We need a heavy six-axis industrial arm for the range: 300 kg payload at 2,850 mm reach, measured to the wrist centre as everyone quotes it. Our dealers keep losing jobs moving castings, engine blocks and full pallets between stations that stand all round the robot. It bolts to a concrete floor with M24 anchors, and the foot has to fit a 1.2 m square, not counting the plugs. Keep it under 2,000 kg so a dealer can place it with an ordinary forklift or shop crane. The big axes should do at least 65°/s, the wrist axes 95°/s, and it should repeat within ±0.3 mm.

The tool face is ISO 9409-1-160-11-M12, because customers already own the grippers. It runs from our separate six-axis cabinet on 380 V three-phase. Expect dust, oil mist and 5 to 40 °C, behind a fence, to ISO 10218-1. If the power drops, the load stays where it is. Nothing should hang along the arm where a casting can snag it. Dealers do the servicing with hand tools and a hoist, and after they change a motor or a drive unit the customer mustn't have to re-teach his programs.

We'll build about 100 a year, and I want the build cost under €32,000 without the cabinet. Remember what we are: machine builders with a foundry down the road. We can cut plain spur gears but can't grind their teeth, and there's no money for dies.

The designer's answer:

**What 300 kg does at full stretch**

The payload weighs 2.9 kN. Any torque held at reach costs motor, reducer and iron, so the shoulder decides the robot. I set the links at 360 mm from axis 1 to the shoulder, 1,200 mm for the lower arm, and 1,325 mm along the forearm with a 180 mm rise. In line they would span about 2,900 mm, but the elbow can't straighten fully, which leaves 2,854 mm. A 1,280 mm forearm would leave 2,810 mm, 40 mm too little.

**Where the elbow's motor goes**

The plain answer is a motor and reducer at the elbow. The shoulder then holds the forearm's moment as well as the arm's: by my estimate up to 8,800 + 6,100 = 14,900 N m. The elbow drive, about 122 kg, would add 122 × 9.81 × 1.2 = 1,440 N m.

Instead both motors sit at the shoulder, facing each other. The left one swings the lower arm. The right one turns a 410 mm crank, and a rod parallel to the arm tilts the forearm. The forearm's moment goes straight back to the turret, so axis 2 holds 8,800 N m and axis 3 holds 6,100 N m. A balance cylinder would cut axis 2 further, but the cost and mass limits speak against it. I use two equal 390 mm cycloidal reducers, sunk in the turret's cheeks: 236:1, 7,000 N m rated, 17,500 N m peak.

The rod carries 6,100 / 0.41 = 14.9 kN with the crank square to it. At the 26° elbow limit this rises to 14.9 / sin 26° = 34 kN. Acting about 0.26 m from the middle of the crank's reducer, it tilts that reducer by 8.8 kN m with the load held still, against 15 kN m allowed. At the drive's peak of 17,500 N m it would be 25 kN m, so the controller must hold axis 3 to 10,300 N m there, and to 11,800 N m at the 150° limit. What hard starts add there is to be tested.

**Turning a full circle**

Axis 1 uses a hollow reducer with the cables through its middle. Its motor stands beside it and drives a 124-tooth gear by a 28-tooth pinion, 165:1 in all. I estimate the loaded arm's inertia at 4,900 kg m². The 12,250 N m peak then gives at best 2.5 rad/s², so 85°/s takes at least 0.6 s. Static tilting is about 20 kN m by my estimate, against 34.3 kN m. Both shoulder drives at their peaks would make 35 kN m before the weight's offset, so the controller must also cap their sum.

A fixed stop pin would end the travel about 11° short of 180° each way, because dog and sleeve have width. The pin therefore sits on a lever that swings 39° either way, which moves the stop to about 183°. The pin is soft S355 steel: it bends in a crash and is renewed.

**Three wrist drives through one tube**

Motors at the wrist would be simple, but their 37 kg would add 37 × 9.81 × 1.325 = 481 N m at the elbow. They stand behind the elbow instead and drive three concentric shafts. The forearm tube round them is 170 mm across with a 12 mm wall. Payload and wrist bend it by about 5.1 kN m where the cylinder starts, which gives 23 MPa.

With the wrist bent square, 300 kg at the flange asks 300 × 9.81 × 0.27 = 795 N m of axes 4 and 5. Their reducers are rated 1,180 and 1,200 N m. Axis 4's bearings see about 1.8 kN m of tilting against 3.9 kN m. Axis 6, at 600 N m, allows the load to sit 204 mm off its axis.

Bevel pairs turn the corners. Our shop cuts only spur gears, so these are stock mitre gears set with shims. Axis 6 also has to cross 140 mm inside the nose. Two gears meshing directly would be 144 mm over their tips, in a gear case 120 mm wide inside. Two 54-tooth gears with a 22-tooth idler between them fit.

**Two motor types for six axes**

Cost settles this: three 7.5 kW motors for the main axes and three 3 kW motors for the wrist. At 80% efficiency the shoulder gets 48 × 236 × 0.8 = 9,060 N m, axis 1 gets 6,340 N m, and axes 4 to 6 get about 1,860, 1,800 and 1,130 N m. Every motor has a brake. Axis 2 needs 8,800 / 236 = 37 N m to hold, and its brake gives 72 N m.

**Iron, and what the foundry asks**

Base, turret, arm, crank, rod, elbow housing, forearm tube, wrist body and nose are sand castings in ductile iron. A hundred a year pays for patterns, not dies. Coring keeps the mass down. The outer walls of turret, arm and crank lean by 1.2°, and milled faces carry 3 mm of stock. Rod pins, shafts and tool flange are 42CrMo4. The side cover, which takes axis 5's torque to the nose, is 7075 aluminium.

Spur gears are 16MnCr5, hobbed and case-hardened, and run with their flanks unground. On axis 1 that leaves 0.2 mm of backlash at 186 mm radius. Behind 37.3:1, at 3,124 mm, it is 0.2 / 186 / 37.3 × 3,124 = 0.09 mm at the flange.

**Cables inside**

Twelve motor cables rise through a 59 mm liner in axis 1 and fill 39% of it. A slack coil in the base spreads the half turn over 1.4 m. The wrist's six cables climb inside the lower arm and loop at the elbow. The shoulder motors' leads are clipped to the turret. No wires enter the wrist.

**Building it, and keeping zero**

The axis 1 reducer, with its gear, goes into the turret, and the turret goes on to the base. Lower arm and crank are hoisted in together, and the shoulder reducers enter from outside. The forearm is built on the bench, hung on two pressed elbow shafts and pinned to the rod. The two inner shafts, wrist, wrist motors and covers follow.

Motors and the reducers of axes 2, 3, 5 and 6 come out in place. But a shoulder motor takes its axis's only brake with it, so the payload is set down first, the hoist takes the link's weight, and only then is that brake released. For axis 2 the forearm slopes about 30° down, as pointing straight down it would strike the floor, and the lower arm is let down on to the turret's forward buffers; for axis 3 the arm stands upright and the forearm is let down until the crank meets its buffer. A shoulder reducer takes the link's bearing too, so a brace must first tie lower arm and crank to the turret, its size to be worked out for the arm without payload. Axis 5's motor and reducer, and axis 4's motor with the nose bent, hold up the nose in the same way, so the hoist must carry it while any is out. The wrist comes off whole by twelve screws and bares axis 4's reducer. Axis 1's is screwed on from under the base's deck, so changing it means lifting the robot off the floor. Nobody may reach under it on the hook, so a floor-bolted stand must take its foot, and then the turret, which has the reducer screwed on from below. The model that follows has neither brace nor stand, nor the stronger motors and lead guards asked for below, and all four hold up its release. Thirteen dowels clock the flanges, and each axis has reamed holes for a mastering pin, so zero can be found again after a change.

**Check against the brief**

- Payload 300 kg: not shown at full reach, where axis 2 holds 1.26 times its reducer's rating, and its motor has only 3% in hand without a pause, on estimates; it needs the stronger motor below. The reducer is within its rating up to about 50° from upright. The controller watches the mean torque over its turns, 6,300 N m for loaded swings from upright to full reach. Slowing doesn't lower that, so work kept at reach needs a stronger reducer.
- Reach 2,850 mm: met. The parallel link can't stretch fully, so the wrist centre gets 360 + 1,200 cos 15° + 1,337 cos 3° = 2,854 mm. The flange reaches 3,124 mm. The last 45 mm of forearm cost axis 3 about 200 N m, and axis 2 next to nothing.
- Stations all round: met, ±180°.
- Speed: missed on axes 2 and 3 with full load at full reach. They are geared for 75°/s, but there motor power allows 7,500 × 0.8 / 8,800 = 0.68 rad/s, or 39°/s, on axis 2 and 56°/s on axis 3. For 65°/s axis 2 needs 8,800 × 1.134 / 0.8 = 12.5 kW and axis 3 needs 8.6 kW, both at about 2,560 rpm and with a tenth in hand, as the torques and the efficiency are estimates; what such motors add in mass, price, cabinet drives and thicker cables through axis 1 must be worked out. Axis 1 (85°/s) and the wrist (110, 110 and 180°/s) are to be tested, as their motors must then turn faster than the speed at which they give rated torque, up to about 3,000 rpm in the wrist's case.
- Repeatability ±0.3 mm: to be tested.
- Mass under 2,000 kg: not shown. The estimate is 1,830 kg without the stronger motors; to be worked out with them and weighed. Four M20 threads in the foot take lifting eyes.
- Foot: met, 930 mm wide and about 1,070 mm long with the sockets. Eight M24 anchors share axis 1's peak at 12,250 / (8 × 0.456) = 3.4 kN of shear each. The 20 kN m of static tilting pulls the outermost by 20 × 0.456 / (4 × 0.415² + 4 × 0.19²) = 11 kN with the arm in line with it, leaving out the robot's own weight on the foot; the pull in a hard stop is to be tested.
- Tool face and 380 V supply: met, with eleven M12 holes and a dowel hole on a 160 mm circle, and 380 V motors. Whether our cabinet's drives give their 26 A and 10 A is to be confirmed.
- Holding at power loss: met on brake torque at standstill; how far the load runs on from full speed is to be tested.
- No snagging: met along the arm; short leads stay open between the turret's cheeks, at the shoulder motors and in the elbow's fork. Those at the motors need guards, which aren't drawn yet.
- Servicing without re-teaching: provided for except the brace and stand, to be tested; axis 1's reducer is the hard one, with the robot off the floor.
- Dust, oil mist, temperature and ISO 10218-1: to be tested.
- €32,000: not costed, which must be done before release. The shared motors and reducers, stock mitre gears and missing balancer serve it.
- Other weak spots: at axis 4's rating the load's centre may lie at most 131 mm ahead of the flange, less what the nose itself takes. The dealers must say whether gripped castings keep to that; if not, axes 4 and 5 need larger reducers. The controller limits axes 2 and 3 together, keeping the forearm between 30° up and 85° down. The inner shaft runs to 2,000 rpm against an estimated whirling speed of 3,100 rpm, still to be tested.

design.py (build123d, millimetres) builds the pieces and their assembly, and ends with product, the parts list, where each made piece names the folder of its shop programs. Its other words: bodies: what moves as one, the first standing still; joins: how the copies of a body hold; joints: a tree, each at 0 in the pose drawn; stops: copies that meet at the end of a range; loops: pins that close a linkage; couples: gears, screws, belts and cables; followers: pushed along until they touch; cables: drawn only; order: each copy with the way it comes from, and how far; show: about six seconds of the product at work; stands: false if it is held, hung or bolted down; mounted: what a wall, door or bench holds; pushed: stays until it is moved on; yearly: how many are made in a year; spec: the ratings, loads, sizes and flows of such a product; drives: what moves each axis; tools: tool points with their payload. Part 1 of 5:

FILE: design.py
import functools
import math

from build123d import *


def ring(d, count, first=0.0, spread=(0,)):
    """Places on a pitch circle; with spread, a group of holes at each place."""
    angles = [math.radians(first + 360 * k / count + off) for k in range(count) for off in spread]
    return [(d / 2 * math.cos(a), d / 2 * math.sin(a)) for a in angles]


def both_ways(*points):
    """The points and their mirror images across the x axis."""
    return [(x, side * y) for x, y in points for side in (1, -1)]


# Links and pose. In a link's frame x runs along it and z toward the robot's right side.
SHOULDER_X, SHOULDER_Z = 360, 945
ARM_LENGTH, LEVER_LENGTH = 1200, 410
FOREARM_RISE, FOREARM_LENGTH, FLANGE_X = 180, 1325, 270
ARM_ANGLE, FOREARM_ANGLE = 125.5, 14.5  # above the horizontal
ARM_LIMITS, ELBOW_LIMITS = (15, 150), (26, 150)  # the arm above the horizontal, and the forearm below the arm
ARM_STOPS, ELBOW_STOPS = (13, 153), (24.5, 151.5)  # where the links meet their buffers

# Shop practice
DRAFT, STOCK, CORE_STOCK, LEAD, EDGE = 1.2, 3, 4, 1, 0.5
WIDE_SLIP, SLIP, SNUG, PRESS, TIGHT = 0.25, 0.06, 0.02, 0.02, 0.01  # on the diameter; TIGHT seats a ball bearing
TOOLING_D, TOOLING_SINK, ARM_SINK = 9, 17, 24  # clamping holes in the castings
CENTRE = [(0, 0)]
PITCH = {3: 0.5, 4: 0.7, 5: 0.8, 6: 1, 8: 1.25, 10: 1.5, 12: 1.75, 16: 2, 20: 2.5}
CLEARANCE = {3: 3.4, 4: 4.5, 5: 5.5, 6: 6.6, 8: 9, 10: 11, 12: 13.5, 16: 17.5}
HEAD = {3: 5.5, 4: 7, 5: 8.5, 6: 10, 8: 13, 10: 16, 12: 18, 16: 24}  # ISO 4762
SOCKET = {3: 2.5, 4: 3, 5: 4, 6: 5, 8: 6, 10: 8, 12: 10, 16: 14}
COUNTERBORE = {6: 11, 8: 15, 10: 18, 12: 20, 16: 26}
BACKLASH, CENTRE_BACKLASH, MITRE_BACKLASH = 0.05, 0.15, 0.24  # off the thickness of each tooth
PORT, PORT_DEPTH = 10, 13  # grease ports
DOWEL_D, DOWEL_LENGTH, DOWEL_DEPTH = 8, 16, 10  # ISO 2338; one clocks each flange that carries an axis
DOWEL_HEAD, DOWEL_LAND, DOWEL_WAIST = 7.97, 2, 6  # its diamond head bears only across the radius, so that the pilot alone centres the flange
WASHER_D, WASHER_BORE, WASHER_T = 12, 6.4, 1.6  # ISO 7089, M6

# Bearings and lip seals: bore, outside, width
B6000, B6003, B6804, NKIA5903 = (10, 26, 8), (17, 35, 10), (20, 32, 7), (17, 30, 18)
B61907, B3209, B7009, B6010 = (35, 55, 10), (45, 85, 30.2), (45, 75, 16), (50, 80, 16)
B6820, B61844 = (100, 125, 13), (220, 270, 24)
B32008, B32013 = (40, 68, 19), (65, 100, 23)
RING_SEAL, TUBE_SEAL, PIN_SEAL = (400, 440, 20), (75, 95, 10), (52, 68, 7)
ELBOW_SEAL, COLLAR_SEAL = (80, 100, 10), (160, 190, 12)
# Parallel keys, DIN 6885, the long one of its low form for shafts over 44 to 50: width, height, length, depth in the shaft
SMALL_KEY, LONG_KEY, MAIN_KEY, WRIST_KEY = (5, 5, 20, 3), (14, 6, 32, 4.5), (10, 8, 45, 5), (6, 6, 36, 3.5)
KEY_ROOM = 0.3
# Involute splines of module 1, with two teeth fewer than the shaft has millimetres; each socket is bored to the pitch circle
SPLINE_ANGLE, SPLINE_LENGTH, SPLINE_PLAY, SPLINE_FLOAT, SPLINE_NECK, HOB_ROOM = 25, 25, 0.06, 0.5, 4.6, 15

# Motors: 180 and 130 mm frames; the flange face is z = 0 and the shaft points to -z
MAIN_FRAME, MAIN_PILOT, MAIN_BOLTS = 180, 114.3, ring(200, 4, 45)
MAIN_FLANGE, MAIN_BODY, MAIN_LENGTH, MAIN_CAP = 22, 385, 445, 125
MAIN_SHAFT, MAIN_SHAFT_LENGTH = 35, 79
MAIN_BOX, MAIN_POWER_Z, MAIN_SIGNAL_Z = 100, 345, 395
MAIN_SHIELD, MAIN_STATOR, MAIN_RELIEF = 130, (166, 290), 55  # front shield, stator (across, end), and the corner reliefs for the key
MAIN_LUG_Z = 190  # a tapped hole in each side
WRIST_FRAME, WRIST_PILOT, WRIST_BOLTS = 130, 110, ring(145, 4)
WRIST_FLANGE, WRIST_BODY, WRIST_LENGTH, WRIST_CAP = 14, 200, 262, 84
WRIST_SHAFT, WRIST_SHAFT_LENGTH, WRIST_POWER_Z, WRIST_SIGNAL_Z = 22, 58, 216, 245
MAIN_CENTRE_HOLE, WRIST_CENTRE_HOLE = (13, 9.5, 32), (8.4, 6, 23)  # after DIN 332 D: the plain mouth, its depth, and the end of the thread
SHAFT_SHOULDER, MAIN_THREAD, POWER_THREAD, SIGNAL_THREAD, PLUG_SEAT = 12, 40, 23, 12, 8  # M40, M23 and M12 plugs
PLUGS = {MAIN_THREAD: (52, 30), POWER_THREAD: (34, 21), SIGNAL_THREAD: (34, 21)}  # length, and height of the elbow

# Base
PAD_Z, FOOT_TOP, FOOT_FLAT, FOOT_CORNER = 8, 52, 465, 210
PEDESTAL_FLAT, PEDESTAL_CORNER, PEDESTAL_TOP, PEDESTAL_DRAFT, BASE_WALL = 360, 140, 274, 7, 18
ANCHORS = both_ways((415, 190), (190, 415), (-190, 415), (-415, 190))
ANCHOR_D, ANCHOR_PAD, ANCHOR_SPOT, ANCHOR_SEAT = 25, 84, 52, 50  # M24 anchors
BASE_DOWELS, BASE_DOWEL_D = both_ways((0, 430)), 20
BASE_TOOLING, LIFTING_THREAD = both_ways((305, 305), (-305, 305)), 20  # the clamping holes are tapped last, for the four swivel eyes that lift the folded robot
BOX_FOOT, BOX_HEAD, BOX_TOP, BOX_WIDTH = (-582, -290), (-502, -345), 340, 276
RECESS = [(-100, 58, 8), (105, 58, 8), (185, 182, 40), (-100, 178, 8)]
RECESS_DEPTH = 7
DECK_UNDER, DECK_SPOT, DECK_BOSS = 243, 330, 492
FLOOR_T, FLOOR_LAP = 3, 30  # the plate that closes the underside
FLOOR_BOLTS = both_ways((357, 75), (305, 195), (195, 305), (75, 357), (-75, 357), (-195, 305), (-305, 195), (-395, 129), (-500, 129), (-573, 60))
RING_D, RING_WALL, RING_Z, RING_TOP, RING_PILOT = 480, 30, 278, 389, 5
RING_PILOT_D, RING_BOLTS = 436, ring(460, 9, 12)
RING_PLUGS, RING_PLUG_Z, RING_INLET = 18, 330, 4  # one of them closes the grease inlet
RING_MARK_Z, RING_FLAT, INDEX_D = 372, 1, 4  # the zero mark of axis 1 lies under a dimple in the turret's skirt

# Connector plate, on the sloping rear of the box
PANEL_Z, PANEL_SIZE, PANEL_WINDOW, PANEL_T = 171, (216, 294), (172, 250), 5
GASKET_T, GASKET_FITTED = 2, 1.6
PANEL_BOLTS = both_ways((97, 136), (-97, 136)) + [(97, 0), (-97, 0)]
LONG_INLET, SHORT_INLET, INLET_CUT = 140, 93, 35  # Han 24 B and 10 B
INLET_ROWS = [((0, -98), LONG_INLET), ((0, -46), LONG_INLET), ((-36, 6), SHORT_INLET)]  # main motors, signals, wrist motors
INLET_BOLTS = {length: both_ways((length / 2 - 5, 16), (5 - length / 2, 16)) for length in (LONG_INLET, SHORT_INLET)}
KEY_SWITCH_AT, KEY_SWITCH_THREAD, KEY_SWITCH_DEPTH = (30, 6), 20, 40
CELL_AT, CELL_THREAD, CELL_CAP_THREAD, CELL_SIZE, CELL_TOP = (66, 6), 24, 22, (14.5, 50.5), 14
BOARD_SIZE, BOARD_Y, BOARD_T, STANDOFF, STANDOFF_HOLE = (160, 80), 78, 1.6, 12, 4.2
BOARD_BOLTS = both_ways((73, 33), (-73, 33), (0, 33))
BOARD_CORNER, BOARD_PLUGS = 3, [(-57, -23), (-24, -23), (30, -23), (60, -23)]  # supply, brakes, encoders, cell
BUTTON_Y, BUTTON_HOLE = 18, 14
BUTTONS = [(22 * k - 55, BUTTON_Y) for k in range(6)]
BUTTON_COVER, BUTTON_COVER_T, BUTTON_WINDOW, BUTTON_COVER_BOLTS = (156, 32), 3, (126, 16), [(-71, 0), (71, 0)]

# Axis 1: hollow reducer, centre gear and cable tube
R1_CARRIER, R1_FOOT, R1_BORE, R1_BOLTS = 340, 272, 136, ring(280, 18)
R1_CASE, R1_FLANGE, R1_FLANGE_Z, R1_SEAT, R1_SPIGOT, R1_TOP = 400, 520, 400, 436, 440, 446
R1_RATIO, R1_CARRIER_DOWEL, R1_CASE_DOWEL = 37.3, ring(280, 1, 10), ring(485, 1, 7.5)
AXIS1_MODULE, CENTRE_TEETH, AXIS1_PINION_TEETH = 3, 124, 28
CENTRE_GEAR_Z, CENTRE_GEAR_WIDTH, CENTRE_GEAR_BOLTS = 452, 24.5, ring(117, 8, 22.5)
CENTRE_GEAR_WINDOWS, CENTRE_GEAR_WINDOW_D = ring(240, 6), 70
MOTOR1_ANGLE, MOTOR1_Z, MOTOR1_PAD = 131, 547, 190
MOTOR1_AT = ring(AXIS1_MODULE * (CENTRE_TEETH + AXIS1_PINION_TEETH), 1, MOTOR1_ANGLE)[0]
MOTOR1_BOLTS = [(MOTOR1_AT[0] + x, MOTOR1_AT[1] + y) for x, y in MAIN_BOLTS]
R1_CASE_BOLTS = [p for p in ring(485, 24) if math.dist(p, MOTOR1_AT) > 75]
PINION1_FOOT, PINION1_TOP, PINION1_HUB, PINION1_RECESS = 450, 482, 56, (46, 466)
GEAR_ROOM_D, GEAR_ROOM_TOP, PINION_ROOM_Z = 400, 492, 447
CENTRE_BEARING_Z = GEAR_ROOM_TOP - 0.5  # it stands on a spacer, just clear of the turret's shoulder
SPACER_NECK, SPACER_HEAD, SPACER_STEP = 103, 107, 486  # the neck passes the heads of the gear's screws
CABLE_TUBE, CABLE_TUBE_BORE, CABLE_TUBE_COLLAR, CABLE_TUBE_TOP = 75, 65, 85, 516
LINER_BORE, LINER_COLLAR, LINER_COLLAR_T, LINER_LIP, LINER_GRIP = 59, 74, 3, 8, 0.08

# Axis 1 stop: the dog swings a lever against the wall of its pocket, 3 degrees past 180 both ways. The pin bears the drive's peak, 38 kN, without a set.
# Struck at speed it bends at 150 to 200 kN, takes up the loaded arm's 5.4 kJ in some 45 degrees, and is renewed; dog, lever and axle are stronger.
DOG_X, DOG_WIDTH, DOG_Z, DOG_BOLTS = (270, 365), 50, 366, [(298, 0), (336, 0)]
DOG_SLOT, DOG_LUG, DOG_SCREW_SEAT = 10, 90, 383  # the dog is keyed into the turret
STOP_PIVOT, STOP_SEAT, STOP_STEP, STOP_POCKET = (-400, 0), 300, -4, (-86, 92)
STOP_REACH, STOP_NOSE, STOP_TAIL, STOP_WIDTH, STOP_T, STOP_SWING = 110, 40, 70, 90, 40, 39
STOP_CORNER, STOP_EDGE, DOG_NOSE, DOG_STEP = 12, 3, 22, (352, 376)  # the dog's step: from x, down to z
STOP_PIN_D, STOP_PIN_HEAD, STOP_PIN_GRIP, STOP_SLEEVE, STOP_SLEEVE_BORE, STOP_SLEEVE_LENGTH = 45, 54, 0.06, 57, 44, 58
STOP_AXLE, STOP_AXLE_HEAD, STOP_HEAD_T, STOP_SOCKET, STOP_PLAY, STOP_SCREW_SEAT = 55, 68, 6, 70, 0.3, 35
STOP_BLOCK, STOP_BLOCK_Z, EARTH_Z = (-455, -335, 110), 202, 235  # under the pocket: from x, to x, width

# Grommets, which grip each cable: the turret's is threaded on the harness, the arm's are in halves
GROMMET_T, GROMMET_HOLE = 10, 7.5
TURRET_GROMMET, TURRET_GROMMET_T, TURRET_GROMMET_BOLTS, GROMMET_RING_T = 154, 8, ring(132, 4, 45), 5
ARM_GROMMET, ARM_GROMMET_BOLTS = (224, 112), both_ways((-98, 32), (98, 32))
MAIN_CABLE, WRIST_CABLE, ENCODER_CABLE = 16, 10, 7
CABLE_LANES = [(35 - 14 * k, ENCODER_CABLE if k % 2 else WRIST_CABLE) for k in range(6)]
POWER_HOLES, ENCODER_HOLES = ring(23.5, 3, 90) + ring(39.5, 3, 150), ring(51, 3, 150, (-31, 31))
# Clips, DIN 3016, round the whole harness, the wrist's six leads, and a main motor's two
HARNESS_CLIP, WRIST_CLIP, LEAD_CLIP, CLIP_WIDTH, CLIP_BAND, CLIP_TAB, CLIP_ARM = 48, 27, 23, 20, 3, 2, 12

# Mastering: each axis has a reamed hole in both its links, and a pin passes the two when the axis stands at zero.
# Zero is straight ahead, with the lower arm upright and the forearm level
MASTER_PIN, WRIST_MASTER_PIN, MASTER_DEPTH = 12, 8, 15
R2_CIRCLE = 368


def between_screws(*gaps):
    """Places between the 32 case screws of a shoulder reducer."""
    return [ring(R2_CIRCLE, 32, 180 / 32)[k] for k in gaps]


MASTER = {1: [(-270, 100)], 2: between_screws(0), 3: between_screws(13), 4: ring(208, 1, 45), 5: [(-90, 0)], 6: ring(178, 1, 45)}

# Turret: side outline as circles (x, z, radius; negative where it is hollow)
CHEEK_R = 212
TURRET_OUTLINE = [(334, 565, 130), (SHOULDER_X, SHOULDER_Z, CHEEK_R), (-400, 960, -515), (-200, 459, 24)]
CHEEK_IN, CHEEK_WEB, CHEEK_OUT = 195, 246, 290
CHEEK_SEAT, CHEEK_SPOT, CHEEK_RECESS, CHEEK_BOSS, CHEEK_LIP, CHEEK_RELIEF = 255, 392, 396, 410, 306, (202, 230)  # the reducer lies sunk in the cheek
CHEEK_POCKETS = [
    [(68, 584), (136, 584), (232, 662), (260, 764), (150, 832)],
    [(248, 664), (345, 664), (394, 739), (274, 741)],
    [(150, 574), (222, 472), (320, 472), (326, 642), (236, 642)],
    [(340, 472), (415, 500), (500, 778), (434, 745, 60), (382, 690, 120), (348, 615, 150)],
    [(48, 472), (196, 472), (134, 560), (56, 560)]]
POCKET_DEPTH, CABLE_PORT, CABLE_PORT_D = 22, (113, 512), 52
TURRET_GAP = [(-420, 462), (414, 462, 105), (487, 735), (640, 735), (640, 1220), (-420, 1220)]
NOTCH_HALF, SHELF_Z, SHELF_X = 110, 757, 435
TURRET_SIDE_GAP = [(-420, 462), (414, 462, 105), (470, 672, 60), (470, SHELF_Z), (640, SHELF_Z), (640, 1220), (-420, 1220)]
TURRET_HOLLOW = [(-135, 462), (414, 462, 105), (466, 660, 20), (466, 745), (500, 790, 8), (494, 835, 8), (425, 770, 150), (275, 770, 150), (196, 850, 100), (178, 925, 6), (108, 765, 200), (20, 610, 300), (-135, 485)]
# Buffers of axes 2 and 3. With a brake released the loaded arm rests on them at under 10 MPa
BUFFER_D, BUFFER_H, BUFFER_STUD, BUFFER_STUD_LENGTH, BUFFER_BOSS = 75, 25, 12, 20, (82, 84)
SHELF = [(SHELF_X, SHELF_Z), (SHELF_X, 650, 20), (452, 585), (490, SHELF_Z)]
FORWARD_BUFFER_X, REAR_BUFFER_Z, BUFFER_Y = 482, 700, 150
SKIRT_D, SKIRT_Z, SKIRT_FLUTES, DISC_D, DISC_Z, DISC_TOP = 560, 402, 20, 596, 432, 467
DOME_D, DOME_TOP, TUBE_BOSS_D, TUBE_BOSS_TOP, TURRET_THROAT = 420, 514, 180, 520, 80
TURRET_TOOLING = both_ways((335, 70), (315, 110)) + [(-288, 0), (-270, -100)]
MARK_SIZE, MARK_T, MARK_BOLTS, MARK_ANGLE, MARK_RADIUS = (36, 20), 2, [(-12, 0), (12, 0)], 60, CHEEK_R + 6

# Axes 2 and 3: z from the middle plane
R2_FLANGE, R2_SPIGOT, R2_FLANGE_T, R2_BOLTS, R2_BODY_Z = 390, 346, 19, ring(R2_CIRCLE, 32), 204
R2_NECK, R2_NECK_Z, PLATE_BOLTS = 325, 287, ring(304, 24, 7.5)
FLANGE_COVER_T, FLANGE_COVER_BOLTS = 4, ring(336, 4, 45)  # over the heads of the case screws
R2_CARRIER, R2_TAIL, R2_NOSE, R2_FACE, R2_PILOT, R2_REAR, R2_INPUT_Z = 298, 250, 234, 174, 90, 262, 246
R2_CARRIER_BOLTS, R2_BOLT_SEAT, R2_RATIO = ring(180, 3, 90, (-45, -27, -9, 9, 27, 45)), 294, 236
R2_CASE_DOWEL, R2_CARRIER_DOWEL = between_screws(1), [(0, -90)]
CHEEK_TOOLING = between_screws(3, 12, 19, 28)
# The left seat alone sets the shoulder's axis. The right reducer is centred by the crank, and has play in its cheek; the foot bearing floats endwise
RIGHT_SEAT_PLAY, FOOT_FLOAT = 1, 1
PLATE_Z = R2_NECK_Z + 24
PLATE_RIM, PLATE_D, PLATE_TOP, PLATE_PILOT, PLATE_ROOM, MOTOR2_Z = 14, 280, 355, 8, (236, 337), 385

# Lower arm: x from the shoulder to the elbow, the front toward -y
ARM_OUTLINE = [(0, 0, 160), (200, -5, 200), (560, 1787, 2000), (1150, -86, 62), (ARM_LENGTH, 0, 102), (1060, 124, -60), (215, 112, -60)]
ARM_HALF, ARM_EDGE, ARM_ROOM_HALF, FOOT_IN, EAR_IN, EAR_FACE, EAR_SPOT = 180, 20, 160, 120, 130, 172, 268
ARM_ROOM = [(205, -188, 25), (690, -196, 1500), (1015, -153, 25), (885, 45, 25), (326, 37, 25), (298, 19, 25)]
FOOT_SLOT = [(-220, -260), (154, -260), (277, 25), (340, 65), (340, 220), (-220, 220)]
FOOT_HAUNCH, FOOT_NOTCH = [(115, -240), (200, -240), (200, -165), (148, -165)], 55
EAR_SLOT = [(1028, -142), (1012, -200), (1360, -260), (1360, 220), (880, 220), (880, 85)]
ARM_WINDOW, ARM_WINDOW_Y = (80, 160), -75
ARM_CREASE = [(170, -98), (300, -134), (480, -146), (730, -140)]
ARM_PANEL = [(775, 0, 6), (522, 0, 6), (432, -92, 6), (722, -92, 6)]
ARM_BUFFER_AT, ARM_BUFFER_D, ARM_BUFFER_SEAT, ARM_BUFFER_T = (249, -54), 85, 177, 9
# What meets the turret's buffers, each drawn as it stands at its stop
ARM_ANVIL = [(78, -166, 4), (166, -166, 4), (166, -130), (78, -130)]
ARM_TAIL = [(SHELF_X - BUFFER_H - SHOULDER_X, -130), (SHELF_X - BUFFER_H - SHOULDER_X, -288, 8), (0, -288, 20), (-80, -120)]
CRANK_BUFFER_REACH, CRANK_BUFFER_Z, LEVER_BUFFER_REACH, LEVER_BUFFER_Z = 356, 70, 415, -55
BUFFER_BRACKET, BRACKET_Z = [(314, -10), (346, -10), (346, 30), (376, 62), (348, 84), (314, 62)], (104, 198)  # ties the crank's buffer to the right side
FOOT_TOOLING, EAR_TOOLING = both_ways((0, 65)), ring(140, 1, 0, (-60, 60))
FOOT_BEARING_Z, FOOT_SHOULDER = R2_FACE - B61844[2], 254
ELBOW_AT = [(ARM_LENGTH, 0)]
CAP_D, CAP_T, CAP_SCREW_Z = 195, 14, EAR_FACE + 5
RETAINER_D, RETAINER_T, RETAINER_BOLTS, RETAINER_SHIM = 180, 10, ring(140, 6, 30), 0.5
ELBOW_BEARING_Z = EAR_FACE - 6 - B32013[2]

# Crank, rod and their pins; the crank's pin lies at -x
PIN_AT = [(-LEVER_LENGTH, 0)]
CRANK_OUTLINE = [(0, 0, 120), (-LEVER_LENGTH, 0, 80)]
CRANK_JAW = [(-228, -20, 62), (-LEVER_LENGTH, 0, 80)]
CRANK_SLOT = [(-520, -130), (-315, -130), (-300, -30), (-110, 95), (-110, 150), (-520, 150)]
CRANK_POCKET = [(-300, -58, 15), (-140, -74, 15), (-140, 74, 15), (-300, 58, 15)]
CRANK_TOP, CRANK_WEB, CRANK_HOLLOW = 100, 58, (130, 150)
CRANK_CORE_AT, CRANK_CORE_D = (-228, -30), 58
CRANK_TOOLING = both_ways((-152, 52)) + [(-270, 36), CRANK_CORE_AT]
FORK_IN, FORK_OUT, PIN_SEAT, PIN_FLANGE, PIN_SPOT = 36, 75, 67, 64, 68
PIN_END, PIN_CAP_FLOOR, PIN_HEAD, PIN_FLOAT = 55, 57, 7, 0.3  # a shim between end and floor sets the preload
PIN_KEEPER, PIN_KEEPER_SPOT, PIN_BOLTS = 92, 96, ring(74, 4, 45)  # the pin is pressed into its fork, and screwed to it by this flange
ROD_OUTLINE = [(0, 0, 58), (260, -192, -200), (960, -302, -300), (ARM_LENGTH, 0, 58), (960, -218, 300), (240, -20, 150)]
ROD_HALF, ROD_WEB, ROD_EYE, ROD_RIB = 30, 10, 104, 4
ROD_POCKETS = [[(245, 26), (640, 19), (640, 89), (255, 114)], [(685, 18), (985, 13), (985, 65), (685, 86)]]
ROD_TOOLING = [(275, 90), (275, 48), (962, 48), (962, 30)]
ROD_EYES = CENTRE + ELBOW_AT

# Elbow housing: x along the forearm from the elbow axis; what is round lies about the forearm's axis
HUB_R, HUB_FACE, STUB_FLOOR, STUB_THREAD = 75, 122, 80, 45
STUB_GRIP, PULLER_HOLES, PULLER_DEPTH = 0.04, ring(46, 2, 90), 18  # each elbow shaft is p6 in H7, and has two threads for a puller
NECK_OUTLINE, NECK_HALF = [(0, 0, 72), (120, 45, 36), (110, 130, 40)], 112
LEVER_FLARE = (-268, -105)
LEVER_SLOT = [(-520, -120), (-190, -120), (-335, 120), (-520, 120)]
LEVER_SCOOP = [(-250, -52, 6), (-100, -52, 10), (-100, 8, 10), (-150, 2, 30)]
LEVER_NOTCH = [(-375, -90), (-267, -37, 15), (-187, -90)]
CABLE_TUNNEL, TUNNEL_HALF = [(-125, -110), (75, -110), (28, -20), (70, 0), (70, 40), (22, 30), (-25, 50), (-25, 78), (-100, 78), (-100, 30)], 25
HOUSING_HOLLOWS = [([(-330, -20), (-240, -20), (-200, -52), (-60, -52), (-60, 52), (-330, 52)], 54), ([(-84, -50), (-44, -50), (-44, 52), (-84, 52)], 94),
                   ([(46, -22), (122, 32), (112, 54), (24, 54), (46, 20)], 90)]  # outline and half-width
CASE_APEX, CASE_BOTTOM, CASE_CORNER, CASE_WALL = 204, 100, 25, 18
BARREL_R, LOBE_R, LOBE_END = 126, 62, 116
WRIST_MOTOR_RADIUS, WRIST_MOTOR_ANGLES = 100, {4: 90, 5: 180, 6: 0}
WRIST_MOTORS = {axis: ring(2 * WRIST_MOTOR_RADIUS, 1, angle)[0] for axis, angle in WRIST_MOTOR_ANGLES.items()}
WRIST_MOTOR_BOLTS = [(x + u, y + v) for x, y in WRIST_MOTORS.values() for u, v in WRIST_BOLTS]
GREASE_PORTS = [(-32, -58), (32, -58), (0, -78)]
EYE_BOSS_X, EYE_BOSS_TOP = 112, 172
COVER_WALL, COVER_GAP, COVER_RIBS = 4, 2, (0.3, 0.5, 0.7)
COVER_BACK, COVER_VENTS = -WRIST_LENGTH - COVER_WALL, range(-72, 9, 20)

# Forearm tube: z from the elbow axis
TUBE_FACE, TUBE_FLANGE_D, TUBE_FLANGE_T, TUBE_SPIGOT, TUBE_REAR = 175, 296, 22, 200, 150
TUBE_BOLTS, TUBE_DOWEL, TUBE_NECK = ring(264, 12, 15), ring(264, 1), 240
TUBE_R, TUBE_WALL, TUBE_CONE, TUBE_BELL, TUBE_END_R, TUBE_END = 85, 12, 290, 940, 121, 1030
TUBE_BOSSES, TUBE_BOSS_TOP_R, TUBE_THROAT = (450, 615), 95, 70

# Wrist drive: spur pairs (gear, pinion, where the teeth start) and concentric shafts
WRIST_MODULE, WRIST_FACE, PINION_HUB = 2, 18, 36
WRIST_PAIRS = {4: (74, 26, 66), 5: (66, 34, 44), 6: (60, 40, 22)}
GEAR6_JOURNAL, GEAR6_END, GEAR5_END, GEAR4_BORE_Z, STACK_FLOAT = CASE_WALL - B6003[2], WRIST_PAIRS[5][2] + B61907[2], WRIST_PAIRS[4][2] + B3209[2], 100, 0.5
OUTER_SHAFT, OUTER_SHAFT_BORE, OUTER_SHAFT_ENDS, OUTER_KEYS = 55, 37, (101, 1080), (125, 1055)
# The middle and inner shafts are splined tubes that carry torque only. The inner one whirls at 3100 rpm, and runs to 2000.
MIDDLE_SHAFT, INNER_SHAFT, SHAFT_WALL = 35, 25, 4
INNER_SPLINE, GEAR6_TIP = INNER_SHAFT - 2 * SHAFT_WALL + 2, GEAR6_END + LEAD + HOB_ROOM + SPLINE_LENGTH
# Bevel unit, built and set on the bench; z from the wrist centre toward the elbow. The quill drives axis 5, and the bevel shaft within it axis 6.
QUILL_HEAD, QUILL_ENDS, QUILL_THROAT, QUILL_BEARING_Z = 52, (33, 236), 26, 184
QUILL_PITCH, QUILL_RELIEF, LOCK_NUT = 1.5, (42.5, 198, 201), (65, 12)  # GUK nut
BEVEL_BEARING_Z, BEVEL_SHAFT_END = 142, 193
BEVEL_HOUSING, BEVEL_FLANGE, BEVEL_FLANGE_T, BEVEL_WEB, BEVEL_BOLTS = 100, 134, 5, 68, ring(116, 4, 45)
MIDDLE_SHAFT_ENDS = (GEAR5_END - SPLINE_LENGTH + SPLINE_FLOAT, FOREARM_LENGTH - QUILL_ENDS[1] + SPLINE_LENGTH - SPLINE_FLOAT)
INNER_SHAFT_ENDS = (GEAR6_TIP - SPLINE_LENGTH + SPLINE_FLOAT, FOREARM_LENGTH - BEVEL_SHAFT_END + SPLINE_LENGTH - SPLINE_FLOAT)
# Mitre gears: module, teeth, face width, bore, hub, step, key; front and shoulder from the apex. A shim behind each sets its mesh.
QUILL, GEAR_SEAT, MITRE_SHIM, CLAMP_GAP = B7009[0], B6003[0], 0.5, 0.5
LARGE_MITRE, LARGE_MITRE_ENDS, LARGE_MITRE_KEY = (3, 30, 16, QUILL, 64, 55, LONG_KEY), (36, 72), 54
SMALL_MITRE, SMALL_MITRE_ENDS, SMALL_MITRE_KEY = (2.5, 20, 10, GEAR_SEAT, 28, 22, SMALL_KEY), (20, 44), 32
LARGE_HUB_WASHER, HUB_WASHER = (52, 6, 6), (22, 3.5, 5)  # GN 184: diameter, thickness, screw

# Axis 4: z from the elbow axis
R4_CARRIER, R4_FOOT, R4_BORE, R4_BOLTS, R4_BOLT_SEAT = 160, 1024, 64, ring(120, 12), 1082
R4_CASE, R4_STEP, R4_CASE_Z, R4_FLANGE_Z, R4_FACE = 232, 224, 1047, 1083, 1107
R4_WALL, R4_WALL_BORE = (1100, 1106), 58
R4_PILOT, R4_RATIO, R4_CARRIER_DOWEL, R4_CASE_DOWEL = 168, 57, ring(120, 1, 15), ring(184, 1, -45)
R4_CASE_BOLTS = ring(184, 4, 0, (-17, 0, 17))
COLLAR_D, COLLAR_Z, COLLAR_SCREW_Z, COLLAR_SCREWS = 240, 1032, 1063, 6

# Wrist body and axis 5: from the wrist centre
BODY_REAR, BODY_FLANGE_R, BODY_SEAT_D, BODY_BOLT_SEAT = R4_FACE - FOREARM_LENGTH, 112, 164, -203
BODY_NECK_R, BODY_BARREL_R, BODY_ROOM_R, BODY_NEAR, BODY_FAR, BODY_THROAT = 64, 68, 54, 80, -82, BEVEL_HOUSING - 2 * CORE_STOCK
BODY_TOOLING, BODY_PILOT_FLOOR, NECK_PORT_X = ring(186, 1, 0, (-112.5, 0, 112.5)), BODY_REAR + BEVEL_FLANGE_T, -150
R5_FLANGE, R5_SPIGOT, R5_FLANGE_T, R5_BOLTS, R5_REAR = 204, 168, 18, ring(186, 16, 11.25), 72
R5_CARRIER, R5_FACE, R5_PILOT, R5_RATIO = 140, 140, 60, 81
COVER_TURN = -6
R5_CARRIER_CIRCLE, KIDNEY_SPREAD, KIDNEY_WIDTH, KIDNEY_FLOOR = 108, 23, 32, 150
CARRIER_WASHER = (20, 13, 2)  # ISO 7092, hardened, between the carrier's screws and the aluminium cover
R5_CARRIER_BOLTS = ring(R5_CARRIER_CIRCLE, 3, COVER_TURN, (-KIDNEY_SPREAD, 0, KIDNEY_SPREAD))
SIDE_D, SIDE_FACE, SIDE_BORE, SIDE_RIM, SIDE_CROWN, SIDE_TOP = 274, 138, 212, 154, (206, 186), 165
SIDE_BOLTS, SIDE_BOLT_SEAT, SIDE_RECESS = ring(246, 12, COVER_TURN), 146, 188
R5_CASE_DOWEL, R5_CARRIER_DOWEL, SIDE_DOWEL = ring(186, 1, 45), ring(R5_CARRIER_CIRCLE, 1, COVER_TURN + 60), ring(246, 1, COVER_TURN + 15)

# Nose and axis 6: from the wrist centre
NOSE_R, NOSE_FACE, NOSE_FORK, NOSE_GAP, WRIST_SWING = 100, 226, 85, 4, 125
NOSE_FAIRING = [(45, 118, 96), (80, 112, 90), (100, 88, 92), (115, 52, 104), (127, 20, 120)]  # z, then x and radius of its tip
CROSS_X, GEAR_CASE_R, GEAR_CASE_ROOM, GEAR_CASE_FLOOR, GEAR_CASE_FACE = 140, 74, 60, -107, -136
CARTRIDGE_PILOT, CARTRIDGE_FLANGE, CARTRIDGE_CIRCLE, CARTRIDGE_POCKET = 56, 107, 78, 112
CARTRIDGE_BOLTS = ring(CARTRIDGE_CIRCLE, 4, 45)
SUPPORT_Z, SUPPORT_LIP, SUPPORT_WAY, CARTRIDGE_BOLT_SEAT = -102, 116, 127, -98
SIDE_GEAR_TEETH, IDLER_TEETH, SIDE_GEAR_Z, SIDE_GEAR_WIDTH = 54, 22, -110, 16
IDLER_AT = (CROSS_X / 2, math.sqrt((WRIST_MODULE * (SIDE_GEAR_TEETH + IDLER_TEETH) / 2) ** 2 - (CROSS_X / 2) ** 2))
SIDE_GEAR_WINDOWS, SIDE_GEAR_WINDOW_D = ring(CARTRIDGE_CIRCLE, 4, 54), 15  # for the key, to the cartridge's screws
SIDE_GEAR_END, SIDE_GEAR_KEY, CROSS_COLLAR, STUD_DEPTH = -131, -119, 22, 8
IDLER_RIB, IDLER_RIB_BORE, IDLER_FLOAT = 2, 23, 0.2  # a rib holds the idler between its bearings, which lie between the stud's collar and washer
IDLER_ENDS = [SIDE_GEAR_Z - SIDE_GEAR_WIDTH / 2 + side * (IDLER_RIB / 2 + B6000[2]) for side in (-1, 1)]
STUD_END, STUD_WASHER, STUD_THREAD = IDLER_ENDS[0] - IDLER_FLOAT, (15, 5.3, 1), 9  # ISO 7093-1 M5; the screw draws it on to the stud's end
LID_T, LID_BOLT_R = 6, 69
LID_BOLTS = both_ways((0, LID_BOLT_R), (CROSS_X / 2, LID_BOLT_R), (CROSS_X, LID_BOLT_R)) + ring(2 * LID_BOLT_R, 1, 180, (-30, 30)) + [(CROSS_X + x, y) for x, y in ring(2 * LID_BOLT_R, 1, 0, (-30, 30))]
NOSE_TOOLING = ring(246, 1, COVER_TURN, (105, 195, 255))
R6_SPIGOT, R6_REAR, R6_FLANGE_T, R6_BOLTS, R6_ROOM = 150, 186, 12, ring(178, 16, 11.25), 66
R6_CARRIER, R6_FACE, R6_PILOT, R6_CARRIER_BOLTS, R6_RATIO = 130, 242, 40, ring(72, 8), 66
R6_CASE_DOWEL, R6_CARRIER_DOWEL, MASTER_LUG_Z = ring(178, 1, -45), ring(108, 1, 22.5), -110
# Tool flange after ISO 9409-1-160-11-M12
FLANGE_D, FLANGE_T, FLANGE_RECESS, FLANGE_RECESS_DEPTH, FLANGE_BOLT_SEAT = 200, 19, 100, 8, 252
FLANGE_DOWEL, *FLANGE_BOLTS = ring(160, 12, 90)
FLANGE_DOWEL_D = 12  # H7

# Frames
SIDE = Plane.XZ.location
OVER, MIRROR, ALONG = Rot(180, 0, 0), Rot(0, 180, 0), Rot(0, 90, 0)
SHOULDER = SIDE * Pos(SHOULDER_X, SHOULDER_Z)
ARM = SHOULDER * Rot(0, 0, ARM_ANGLE)
CRANK = SHOULDER * Rot(0, 0, FOREARM_ANGLE)
ROD = CRANK * Pos(-LEVER_LENGTH, 0) * Rot(0, 0, ARM_ANGLE - FOREARM_ANGLE)
ELBOW = ARM * Pos(ARM_LENGTH, 0) * Rot(0, 0, FOREARM_ANGLE - ARM_ANGLE)
ON_FOREARM = Pos(0, FOREARM_RISE) * ALONG
FOREARM = ELBOW * ON_FOREARM
WRIST = ELBOW * Pos(FOREARM_LENGTH, FOREARM_RISE)
NOSE = WRIST * ALONG
PANEL_SLOPE = math.degrees(math.atan2(BOX_HEAD[0] - BOX_FOOT[0], BOX_TOP - PAD_Z))
PANEL = Pos(BOX_FOOT[0], 0, PAD_Z) * Rot(0, PANEL_SLOPE, 0) * Plane((0, 0, PANEL_Z), (0, -1, 0), (-1, 0, 0)).location
CHEEKS = [SHOULDER, SHOULDER * MIRROR]
UPRIGHT = SHOULDER * Rot(0, 0, 90)
# The two marks face each other when the lower arm stands upright
CHEEK_MARK = SHOULDER * Rot(0, 0, MARK_ANGLE) * Pos(MARK_RADIUS, 0, -CHEEK_IN - 13) * ALONG * Rot(0, 0, 90)
ARM_MARK = Rot(0, 0, MARK_ANGLE - 90) * Pos(MARK_RADIUS + MARK_T + MARK_SIZE[1] / 2, 0, -ARM_HALF) * OVER * Rot(0, 0, 90)
RING_MARK, SKIRT_INDEX = SIDE * Pos(0, RING_MARK_Z, RING_D / 2 - RING_FLAT), SIDE * Pos(0, SKIRT_Z + 2 * INDEX_D, SKIRT_D / 2)
TURRET_BUFFERS = [Pos(FORWARD_BUFFER_X, side * BUFFER_Y, SHELF_Z) for side in (1, -1)] + [Pos(SHELF_X, BUFFER_Y, REAR_BUFFER_Z) * Rot(0, -90, 0)]
CRANK_TAPER = math.degrees(math.asin((CRANK_OUTLINE[0][2] - CRANK_OUTLINE[1][2]) / LEVER_LENGTH))
ARM_BUFFERS = [Rot(0, 0, CRANK_TAPER - ELBOW_STOPS[1]) * Pos(-CRANK_BUFFER_REACH, CRANK_OUTLINE[0][2] + BUFFER_H, CRANK_BUFFER_Z) * Rot(90, 0, 0),
               Pos(ARM_LENGTH, 0) * Rot(0, 0, -ELBOW_STOPS[0]) * Pos(-LEVER_BUFFER_REACH, -HUB_R - BUFFER_H, LEVER_BUFFER_Z) * Rot(-90, 0, 0)]
# Clips, each at its screw; the cables run along x
BASE_CLIP = Pos(-120, 250, DECK_UNDER - STOCK) * OVER
FLOOR_CLIP, ELBOW_CLIP = Pos(175, 20, DOME_TOP), Pos(-WRIST_CLIP / 2 - CLIP_ARM, -40) * OVER * Rot(0, 0, -90)
CHEEK_CLIPS = [Plane((88, side * 225, 830), (0, 1, 0), (-1, 0, 0)).location for side in (1, -1)]
MOTOR_LUGS = [Pos(side * MAIN_FRAME / 2, 0, MAIN_LUG_Z) * Plane((0, 0, 0), (0, 0, 1), (side, 0, 0)).location for side in (1, -1)]
DRAIN, DRAIN_D = Pos(490, 35, 700) * Rot(0, 105, 0), 25
EYE_BOSS = Pos(EYE_BOSS_X + 6, FOREARM_RISE) * Rot(-90, 0, 0)
STOP = Pos(*STOP_PIVOT, STOP_SEAT)
EARTH = Pos(STOP_BLOCK[0], 0, EARTH_Z) * Rot(0, -90, 0)
BUTTON_ROW = Pos(0, BOARD_Y + BUTTON_Y)
FLOOR = Pos(0, 0, PAD_Z) * OVER


def arm_window(start, end):
    """The middle of a window, on the face of a slot that runs anticlockwise from start to end."""
    (x0, y0), (x1, y1) = start, end
    return Pos(x0 + (x1 - x0) * (ARM_WINDOW_Y - y0) / (y1 - y0), ARM_WINDOW_Y) * Rot(0, 0, math.degrees(math.atan2(y1 - y0, x1 - x0)) + 90) * ALONG


ARM_WINDOWS = [arm_window(*FOOT_SLOT[1:3]), arm_window(EAR_SLOT[-1], EAR_SLOT[0])]

# Grease ports, each at its mouth: the grease is pumped in at one and out at the other
TURRET_PORTS = [Pos(-120, -110, DOME_TOP)]
PLATE_PORTS = [Pos(x, 0, PLATE_TOP) for x in (105, -105)]
NECK_PORTS, BARREL_PORTS, NOSE_PORTS = ([Rot(turn, 0, 0) * Pos(x, 0, r) for turn in (90, -90)] for x, r in ((NECK_PORT_X, BODY_NECK_R), (0, BODY_BARREL_R), (165, NOSE_R)))


# Blends inside the cores, and the smallest on large round edges, are drawn as chamfers or left off
# Outlines and features. A feature works on the part that is being built, along z of its frame.

def belt(circles):
    """The smooth outline that runs anticlockwise round circles (x, y, radius); it is hollow where a radius is negative."""
    runs = []
    for (x0, y0, r0), (x1, y1, r1) in zip(circles, circles[1:] + circles[:1]):
        heading = math.atan2(y1 - y0, x1 - x0) - math.asin((r1 - r0) / math.hypot(x1 - x0, y1 - y0))
        s, c = math.sin(heading), math.cos(heading)
        runs.append(((x0 + r0 * s, y0 - r0 * c), (x1 + r1 * s, y1 - r1 * c), (c, s)))
    with BuildSketch() as outline:
        with BuildLine():
            for (start, end, heading), following in zip(runs, runs[1:] + runs[:1]):
                Line(start, end)
                TangentArc(end, following[0], tangent=heading)
        make_face()
    return outline.sketch


def cornered(points, radius=0):
    """A polygon through points (x, y) or (x, y, corner radius); a negative radius is a chamfer."""
    turning = sum(a[0] * b[1] - a[1] * b[0] for a, b in zip(points, points[1:] + points[:1]))
    with BuildSketch() as outline:
        Polygon(*[p[:2] for p in points[::1 if turning > 0 else -1]], align=None)
        for x, y, *own in points:
            if r := own[0] if own else radius:
                (fillet if r > 0 else chamfer)(outline.vertices().sort_by_distance((x, y, 0))[0], abs(r))
    return outline.sketch


def oblong(x0, x1, width, radius=0):
    return cornered([(x0, -width / 2), (x1, -width / 2), (x1, width / 2), (x0, width / 2)], radius)


def octagon(flat, corner, radius=0):
    """A square of half-width flat whose sides end at corner."""
    half = [(flat, -corner), (flat, corner), (corner, flat), (-corner, flat)]
    return cornered(half + [(-x, -y) for x, y in half], radius)


def disc(d, at=(0, 0)):
    with BuildSketch() as outline:
        with Locations(at):
            Circle(d / 2)
    return outline.sketch


def slab(outline, parting, end, edge=0, draft=DRAFT, blend=fillet):
    """A cast body that narrows from z = parting to z = end, where its edge is rounded."""
    with BuildPart() as body:
        extrude(outline, abs(end - parting), taper=draft)
        if edge:
            blend(body.faces().sort_by(Axis.Z)[-1].edges(), edge)
        if end < parting:
            mirror(about=Plane.XY, mode=Mode.REPLACE)
    return body.part.moved(Pos(0, 0, parting))


def twin_slab(outline, half, edge=0, draft=DRAFT, blend=fillet):
    """A cast body that narrows both ways from the parting at z = 0."""
    with BuildPart() as body:
        add(slab(outline, 0, half, edge, draft, blend))
        mirror(about=Plane.XY)
    return body.part


def turned(profile):
    """A body of revolution about z from points (radius, z) or (radius, z, corner radius)."""
    with BuildPart() as body:
        revolve(cornered(profile).moved(SIDE), Axis.Z)
    return body.part


def pocket(d, mouth, floor, corner, draft=3):
    """The room of a round cast pocket."""
    return turned([(0, mouth), (d / 2, mouth), (d / 2 - abs(floor - mouth) * math.tan(math.radians(draft)), floor, -corner), (0, floor)])


def stepped(outside, inside=(), edge=EDGE):
    """A turned body from steps (diameter, from z, to z), outside and inside, with its outer corners chamfered."""
    inside = inside or [(0, outside[0][1], outside[-1][2])]
    points = [(d / 2, z) for d, *ends in outside for z in ends] + [(d / 2, z) for d, *ends in inside[::-1] for z in ends[::-1]]
    profile = []
    for before, here, after in zip(points[-1:] + points, points, points[1:] + points[:1]):
        a, b = Vector(before) - Vector(here), Vector(after) - Vector(here)
        if here[0] and b.cross(a).Z > 0:
            size = min(edge, a.length / 3, b.length / 3)
            profile += [tuple(Vector(here) + way.normalized() * size)[:2] for way in (a, b)]
        else:
            profile.append(here)
    return turned(profile)


def put(body, at=CENTRE, on=Pos(), mode=Mode.ADD):
    with Locations(*[on * Pos(x, y) for x, y in at]):
        add(body, mode=mode)


def prism(outline, z0, z1, on=Pos(), mode=Mode.ADD):
    extrude(outline.moved(on * Pos(0, 0, min(z0, z1))), abs(z1 - z0), mode=mode)


def drum(d, z0, z1, at=CENTRE, on=Pos()):
    put(turned([(0, z0), (d / 2, z0), (d / 2, z1), (0, z1)]), at, on)


def bore(d, mouth, floor, at=CENTRE, on=Pos(), lead=0):
    """A round hole or spot face, with a lead-in chamfer at its mouth."""
    entry = [(d / 2 + lead, mouth), (d / 2, mouth + math.copysign(lead, floor - mouth))] if lead else [(d / 2, mouth)]
    put(turned([(0, mouth), *entry, (d / 2, floor), (0, floor)]), at, on, Mode.SUBTRACT)


def spigot(d, tip, root, out, at=CENTRE, on=Pos(), lead=LEAD):
    """Leaves a round spigot with a lead-in, by cutting away what lies round it as far as the diameter out."""
    sink = math.copysign(lead, root - tip)
    put(turned([(d / 2 - lead, tip), (out / 2, tip), (out / 2, root), (d / 2, root), (d / 2, tip + sink)]), at, on, Mode.SUBTRACT)


def tapped(size, mouth, floor, at=CENTRE, on=Pos(), past=None):
    """A tapped hole; the tap drill goes past the thread, by three pitches if nothing else is said."""
    core, tip = round(size - PITCH[size] + 0.01, 1) / 2, floor + math.copysign(past or 3 * PITCH[size], floor - mouth)
    put(turned([(0, mouth), (size / 2, mouth), (size / 2, floor), (core, floor), (core, tip), (0, tip)]), at, on, Mode.SUBTRACT)


def grease_ports(mouths, wall):
    for mouth in mouths:
        tapped(PORT, 0, -PORT_DEPTH, on=mouth, past=wall + STOCK - PORT_DEPTH)


def countersunk(size, mouth, end, at=CENTRE):
    wide, narrow = 1.12 * size, CLEARANCE[size] / 2
    put(turned([(0, mouth), (wide, mouth), (narrow, mouth + math.copysign(wide - narrow, end - mouth)), (narrow, end), (0, end)]), at, mode=Mode.SUBTRACT)


def dowel_hole(face, at, on=Pos()):
    """Reaches as far into the piece on either side of the joint's face."""
    bore(DOWEL_D, face + DOWEL_DEPTH, face - DOWEL_DEPTH, at, on)


def counterbored(size, mouth, seat, end, at=CENTRE, on=Pos()):
    wide, narrow = COUNTERBORE[size] / 2, CLEARANCE[size] / 2
    put(turned([(0, mouth), (wide, mouth), (wide, seat), (narrow, seat), (narrow, end), (0, end)]), at, on, Mode.SUBTRACT)


def sunk_tooling(mouth, seat, end, at, on=Pos(), d=TOOLING_D, sink=TOOLING_SINK):
    """A clamping hole whose screw head lies below the face that is milled."""
    cone = math.copysign((sink - d) / 2 / math.tan(math.radians(59)), end - mouth)
    put(turned([(0, mouth), (sink / 2, mouth), (sink / 2, seat), (d / 2, seat + cone), (d / 2, end), (0, end)]), at, on, Mode.SUBTRACT)

def keyway_top(d, key):
    return d / 2 - key[3] + key[1] + KEY_ROOM


def keyway(d, key, z0, z1):
    """Through a hub, on the +x side."""
    prism(oblong(0, keyway_top(d, key), key[0]), z0, z1, mode=Mode.SUBTRACT)


def key_place(d, key, z):
    return Pos(d / 2 - key[3], 0, z) * ALONG


def key_outline(key):
    with BuildSketch() as outline:
        SlotOverall(key[2], key[0])
    return outline.sketch


def key_seat(d, key, z, mode=Mode.SUBTRACT):
    """The pocket in a shaft, on the +x side; or, added, the key on a bought shaft."""
    prism(key_outline(key), 0, key[1], key_place(d, key, z), mode)


def teeth(module, count, pressure=20, addendum=1, dedendum=1.25, backlash=BACKLASH):
    """The outline of a spur gear, with a tooth on +x."""
    pitch = module * count / 2
    base, tip, root = pitch * math.cos(math.radians(pressure)), pitch + addendum * module, pitch - dedendum * module
    flank = [max(base, root), (max(base, root) + tip) / 2, tip]

    def point(r, tooth, side, like=None):
        roll = [math.acos(base / q) for q in (pitch, like or r)]
        half = (math.pi * module / 2 - backlash) / (2 * pitch) + math.tan(roll[0]) - roll[0] - math.tan(roll[1]) + roll[1]
        angle = 2 * math.pi * tooth / count + side * half
        return Vector(r * math.cos(angle), r * math.sin(angle))

    edges = []
    for k in range(count):
        gap = [point(flank[0], k, 1), *([point(root, k, 1, base), point(root, k + 1, -1, base)] if root < base else []), point(flank[0], k + 1, -1)]
        edges += [Edge.make_three_point_arc(*[point(r, k, -1) for r in flank]), Edge.make_line(point(tip, k, -1), point(tip, k, 1)),
                  Edge.make_three_point_arc(*[point(r, k, 1) for r in flank[::-1]]), *[Edge.make_line(a, b) for a, b in zip(gap, gap[1:])]]
    return Face(Wire(edges))


def hub_spline(d):
    """The room that the broach leaves for a splined shaft of that size."""
    return teeth(1, d - 2, SPLINE_ANGLE, 1.1, 0.1, 0)


def spline_socket(d, mouth, way):
    """In a bore of d - 2; the shaft's end stops where the broach did."""
    prism(hub_spline(d), mouth, mouth + way * SPLINE_LENGTH, mode=Mode.SUBTRACT)


def splined_end(d, tip, way):
    """Teeth on a shaft of that size, and behind them a neck for the hob to run out."""
    root = tip + way * SPLINE_LENGTH
    prism(disc(d + 2) - teeth(1, d - 2, SPLINE_ANGLE, 1.1, backlash=SPLINE_PLAY), tip, root, mode=Mode.SUBTRACT)
    prism(disc(d + 2) - disc(d - SPLINE_NECK), root, root + way * HOB_ROOM, mode=Mode.SUBTRACT)


def meshing(driver, driver_teeth, place, own_teeth, mitre=False):
    """The place, turned about its z until its teeth stand in the gaps of the driver's."""
    def bearing_of(other, seen_from):
        seen = seen_from.inverse() * other
        way = seen.z_axis.direction if mitre else seen.position
        return math.degrees(math.atan2(way.Y, way.X))
    return place * Rot(0, 0, bearing_of(driver, place) + (180 + bearing_of(place, driver) * driver_teeth) / own_teeth)


# Base

def pedestal(inset=0, top=PEDESTAL_TOP, edge=14):
    return slab(octagon(PEDESTAL_FLAT - inset, PEDESTAL_CORNER - 0.4 * inset, 130 - inset), PAD_Z, top, edge, PEDESTAL_DRAFT, chamfer if inset else fillet)


def frustum(foot, head, top, corner):
    """A block on the foot plate between two rectangles (from x, to x, width), with its upright edges rounded."""
    with BuildPart() as block:
        extrude(cornered([(foot[0], PAD_Z), (foot[1], PAD_Z), (head[1], top), (head[0], top)]).moved(SIDE), foot[2], both=True)
        extrude(cornered([(-foot[2] / 2, PAD_Z), (foot[2] / 2, PAD_Z), (head[2] / 2, top), (-head[2] / 2, top)]).moved(Plane.YZ.location), -foot[0], both=True, mode=Mode.INTERSECT)
        fillet(block.edges().filter_by(lambda edge: edge.bounding_box().size.Z > 1), corner)
    return block.part


def connector_box(inset=0, front=0):
    with BuildPart() as box:
        add(frustum((BOX_FOOT[0] + inset, BOX_FOOT[1] + front, BOX_WIDTH - 2 * inset), (BOX_HEAD[0] + inset, BOX_HEAD[1] - inset, BOX_WIDTH - 20 - 2 * inset), STOP_SEAT - inset if inset else BOX_TOP, 20))
        (chamfer if inset else fillet)(box.faces().sort_by(Axis.Z)[-1].edges(), 8)
    return box.part


def stop_pocket(stock=0):
    """The fan in which the lever's tail swings, and the step ahead of it."""
    swing, back, half = math.radians(STOP_SWING), STOP_POCKET[0] + stock, STOP_POCKET[1] - stock
    waist = (STOP_WIDTH / 2 - stock) / math.cos(swing)
    side = [(back, half, 12), ((waist - half) / math.tan(swing), half, 12), (STOP_AXLE / 2, waist - STOP_AXLE / 2 * math.tan(swing))]
    return cornered(side + [(x, -y, *r) for x, y, *r in side[::-1]]), oblong(STOP_STEP + stock, 80, BOX_WIDTH)


@functools.cache
def base_skin():
    with BuildPart() as skin:
        add(slab(octagon(FOOT_FLAT, FOOT_CORNER, 40), PAD_Z, FOOT_TOP, 6, 2))
        add(pedestal())
        fillet(skin.edges().filter_by_position(Axis.Z, FOOT_TOP - 1, FOOT_TOP + 1).filter_by(lambda e: e.center().length < FOOT_FLAT - 40), 12)
        add(connector_box())
        for outline in stop_pocket(STOCK):
            put(slab(outline, STOP_T + 1, STOCK, draft=2), on=STOP, mode=Mode.SUBTRACT)
        put(slab(disc(STOP_AXLE - 2 * STOCK), STOCK + 1, STOCK - STOP_SOCKET, 3, 2), on=STOP, mode=Mode.SUBTRACT)
        # gussets beside the box
        add(frustum((-545, -280, BOX_WIDTH + 44), (-312, -280, BOX_WIDTH + 14), 228, 8))
        add(slab(disc(DECK_BOSS), PEDESTAL_TOP - 1, RING_Z + RING_PILOT + STOCK, draft=3))
        put(slab(disc(ANCHOR_PAD), PAD_Z, -STOCK, draft=5), ANCHORS)
    return skin.part


@functools.cache
def base_room():
    with BuildPart() as room:
        add(pedestal(BASE_WALL, DECK_UNDER - STOCK))
        add(connector_box(BASE_WALL, 60))
        prism(oblong(-PANEL_WINDOW[0] / 2, PANEL_WINDOW[0] / 2, PANEL_WINDOW[1], 12), -40, 10, PANEL)
        prism(oblong(*STOP_BLOCK, 12), STOP_BLOCK_Z, STOP_SEAT, mode=Mode.SUBTRACT)
        drum(CABLE_TUBE - 2 * CORE_STOCK, 200, 300)
    return room.part


@functools.cache
def base_recesses():
    with BuildPart() as recesses:
        prism(cornered(RECESS), -PEDESTAL_FLAT - 10, PEDESTAL_FLAT + 10, SIDE)
        add(pedestal(RECESS_DEPTH), mode=Mode.SUBTRACT)
    return recesses.part


@functools.cache
def base_casting():
    with BuildPart() as casting:
        add(base_skin())
        add([base_room(), base_recesses()], mode=Mode.SUBTRACT)
    return casting.part


def make_base():
    pilot_top = RING_Z + RING_PILOT
    with BuildPart() as base:
        add(base_casting())
        bore(ANCHOR_PAD + 10, -STOCK, 0, ANCHORS)
        bore(DECK_SPOT, DECK_UNDER - STOCK, DECK_UNDER)
        bore(DECK_BOSS + 10, pilot_top + STOCK, pilot_top)
        spigot(RING_PILOT_D - WIDE_SLIP, pilot_top, RING_Z, DECK_BOSS + 10)
        bore(R1_CARRIER, pilot_top, R1_FOOT, lead=LEAD)
        bore(CABLE_TUBE, DECK_UNDER, R1_FOOT, lead=LEAD)
        bore(ANCHOR_SPOT, FOOT_TOP, ANCHOR_SEAT, ANCHORS)
        bore(ANCHOR_D, ANCHOR_SEAT, 0, ANCHORS)
        bore(BASE_DOWEL_D, FOOT_TOP, PAD_Z, BASE_DOWELS)
        bore(LIFTING_THREAD, FOOT_TOP, PAD_Z, BASE_TOOLING)
        bore(CLEARANCE[16], R1_FOOT, DECK_UNDER, R1_BOLTS)
        tapped(8, RING_Z, RING_Z - 22, RING_BOLTS)
        for outline in stop_pocket():
            prism(outline, 0, STOP_T, STOP, Mode.SUBTRACT)
        bore(STOP_AXLE, 0, -STOP_SOCKET, on=STOP, lead=LEAD)
        tapped(10, -STOP_SOCKET, -STOP_SOCKET - 18, on=STOP, past=3)
        tapped(6, 0, -13, on=EARTH)
        tapped(6, 0, -11, PANEL_BOLTS, PANEL)
        tapped(5, 0, -13, FLOOR_BOLTS, FLOOR)
        tapped(6, 0, -13, on=BASE_CLIP)
        dowel_hole(R1_FOOT, R1_CARRIER_DOWEL)
        bore(MASTER_PIN, PEDESTAL_TOP, PEDESTAL_TOP - MASTER_DEPTH, MASTER[1])
    return base.part


def floor_outline(inset=0):
    """Laps the rim of the base's underside; with an inset, the opening within that rim."""
    pedestal_inset = BASE_WALL if inset else BASE_WALL - FLOOR_LAP
    return octagon(PEDESTAL_FLAT - pedestal_inset, PEDESTAL_CORNER - 0.4 * pedestal_inset, 60) + oblong(BOX_FOOT[0] + inset, BOX_FOOT[1], BOX_WIDTH - 2 * inset, 20)


def make_floor_plate():
    with BuildPart() as plate:
        prism(floor_outline(), 0, FLOOR_T)
        bore(CLEARANCE[5], FLOOR_T, 0, FLOOR_BOLTS)
    return plate.part


def make_floor_gasket():
    with BuildPart() as gasket:
        prism(floor_outline() - floor_outline(BASE_WALL), 0, GASKET_T)
        bore(CLEARANCE[5], GASKET_T, 0, FLOOR_BOLTS)
    return gasket.part


# Turret

@functools.cache
def turret_skin():
    with BuildPart() as skin:
        put(twin_slab(belt(TURRET_OUTLINE), CHEEK_OUT, 14), on=SIDE)
        # the cheeks' tails follow the round floor
        prism(oblong(-DISC_D, -40, 2 * DISC_D) - disc(DISC_D - 4), DISC_Z, SHOULDER_Z, mode=Mode.SUBTRACT)
    return skin.part


def turret_gap():
    with BuildPart() as gap:
        prism(cornered(TURRET_GAP), -NOTCH_HALF, NOTCH_HALF, SIDE)
        prism(cornered(TURRET_SIDE_GAP), -CHEEK_IN, CHEEK_IN, SIDE)
        prism(cornered(TURRET_HOLLOW), -CHEEK_WEB, CHEEK_WEB, SIDE)
    return gap.part


def turret_gear_room():
    return turned([(0, SKIRT_Z - 10), (R1_FLANGE / 2 + 4, SKIRT_Z - 10), (R1_FLANGE / 2 + 4, R1_SEAT - STOCK), (R1_SPIGOT / 2 - CORE_STOCK, R1_SEAT - STOCK),
                   (R1_SPIGOT / 2 - CORE_STOCK, R1_TOP - 2), (GEAR_ROOM_D / 2, R1_TOP - 2), (GEAR_ROOM_D / 2, GEAR_ROOM_TOP, -4), (TURRET_THROAT / 2, GEAR_ROOM_TOP),
                   (TURRET_THROAT / 2, TUBE_BOSS_TOP + 10), (0, TUBE_BOSS_TOP + 10)])


def cheek_room():
    (lip, relief), core, recess = CHEEK_RELIEF, R2_SPIGOT / 2 - CORE_STOCK, CHEEK_RECESS / 2
    return turned([(0, CHEEK_IN - 1), (CHEEK_LIP / 2, CHEEK_IN - 1), (CHEEK_LIP / 2, lip), (R2_SPIGOT / 2 + 2, lip), (R2_SPIGOT / 2 + 2, relief), (core, relief),
                   (core, CHEEK_SEAT + STOCK), (recess, CHEEK_SEAT + STOCK), (recess, CHEEK_OUT + 1), (0, CHEEK_OUT + 1)])
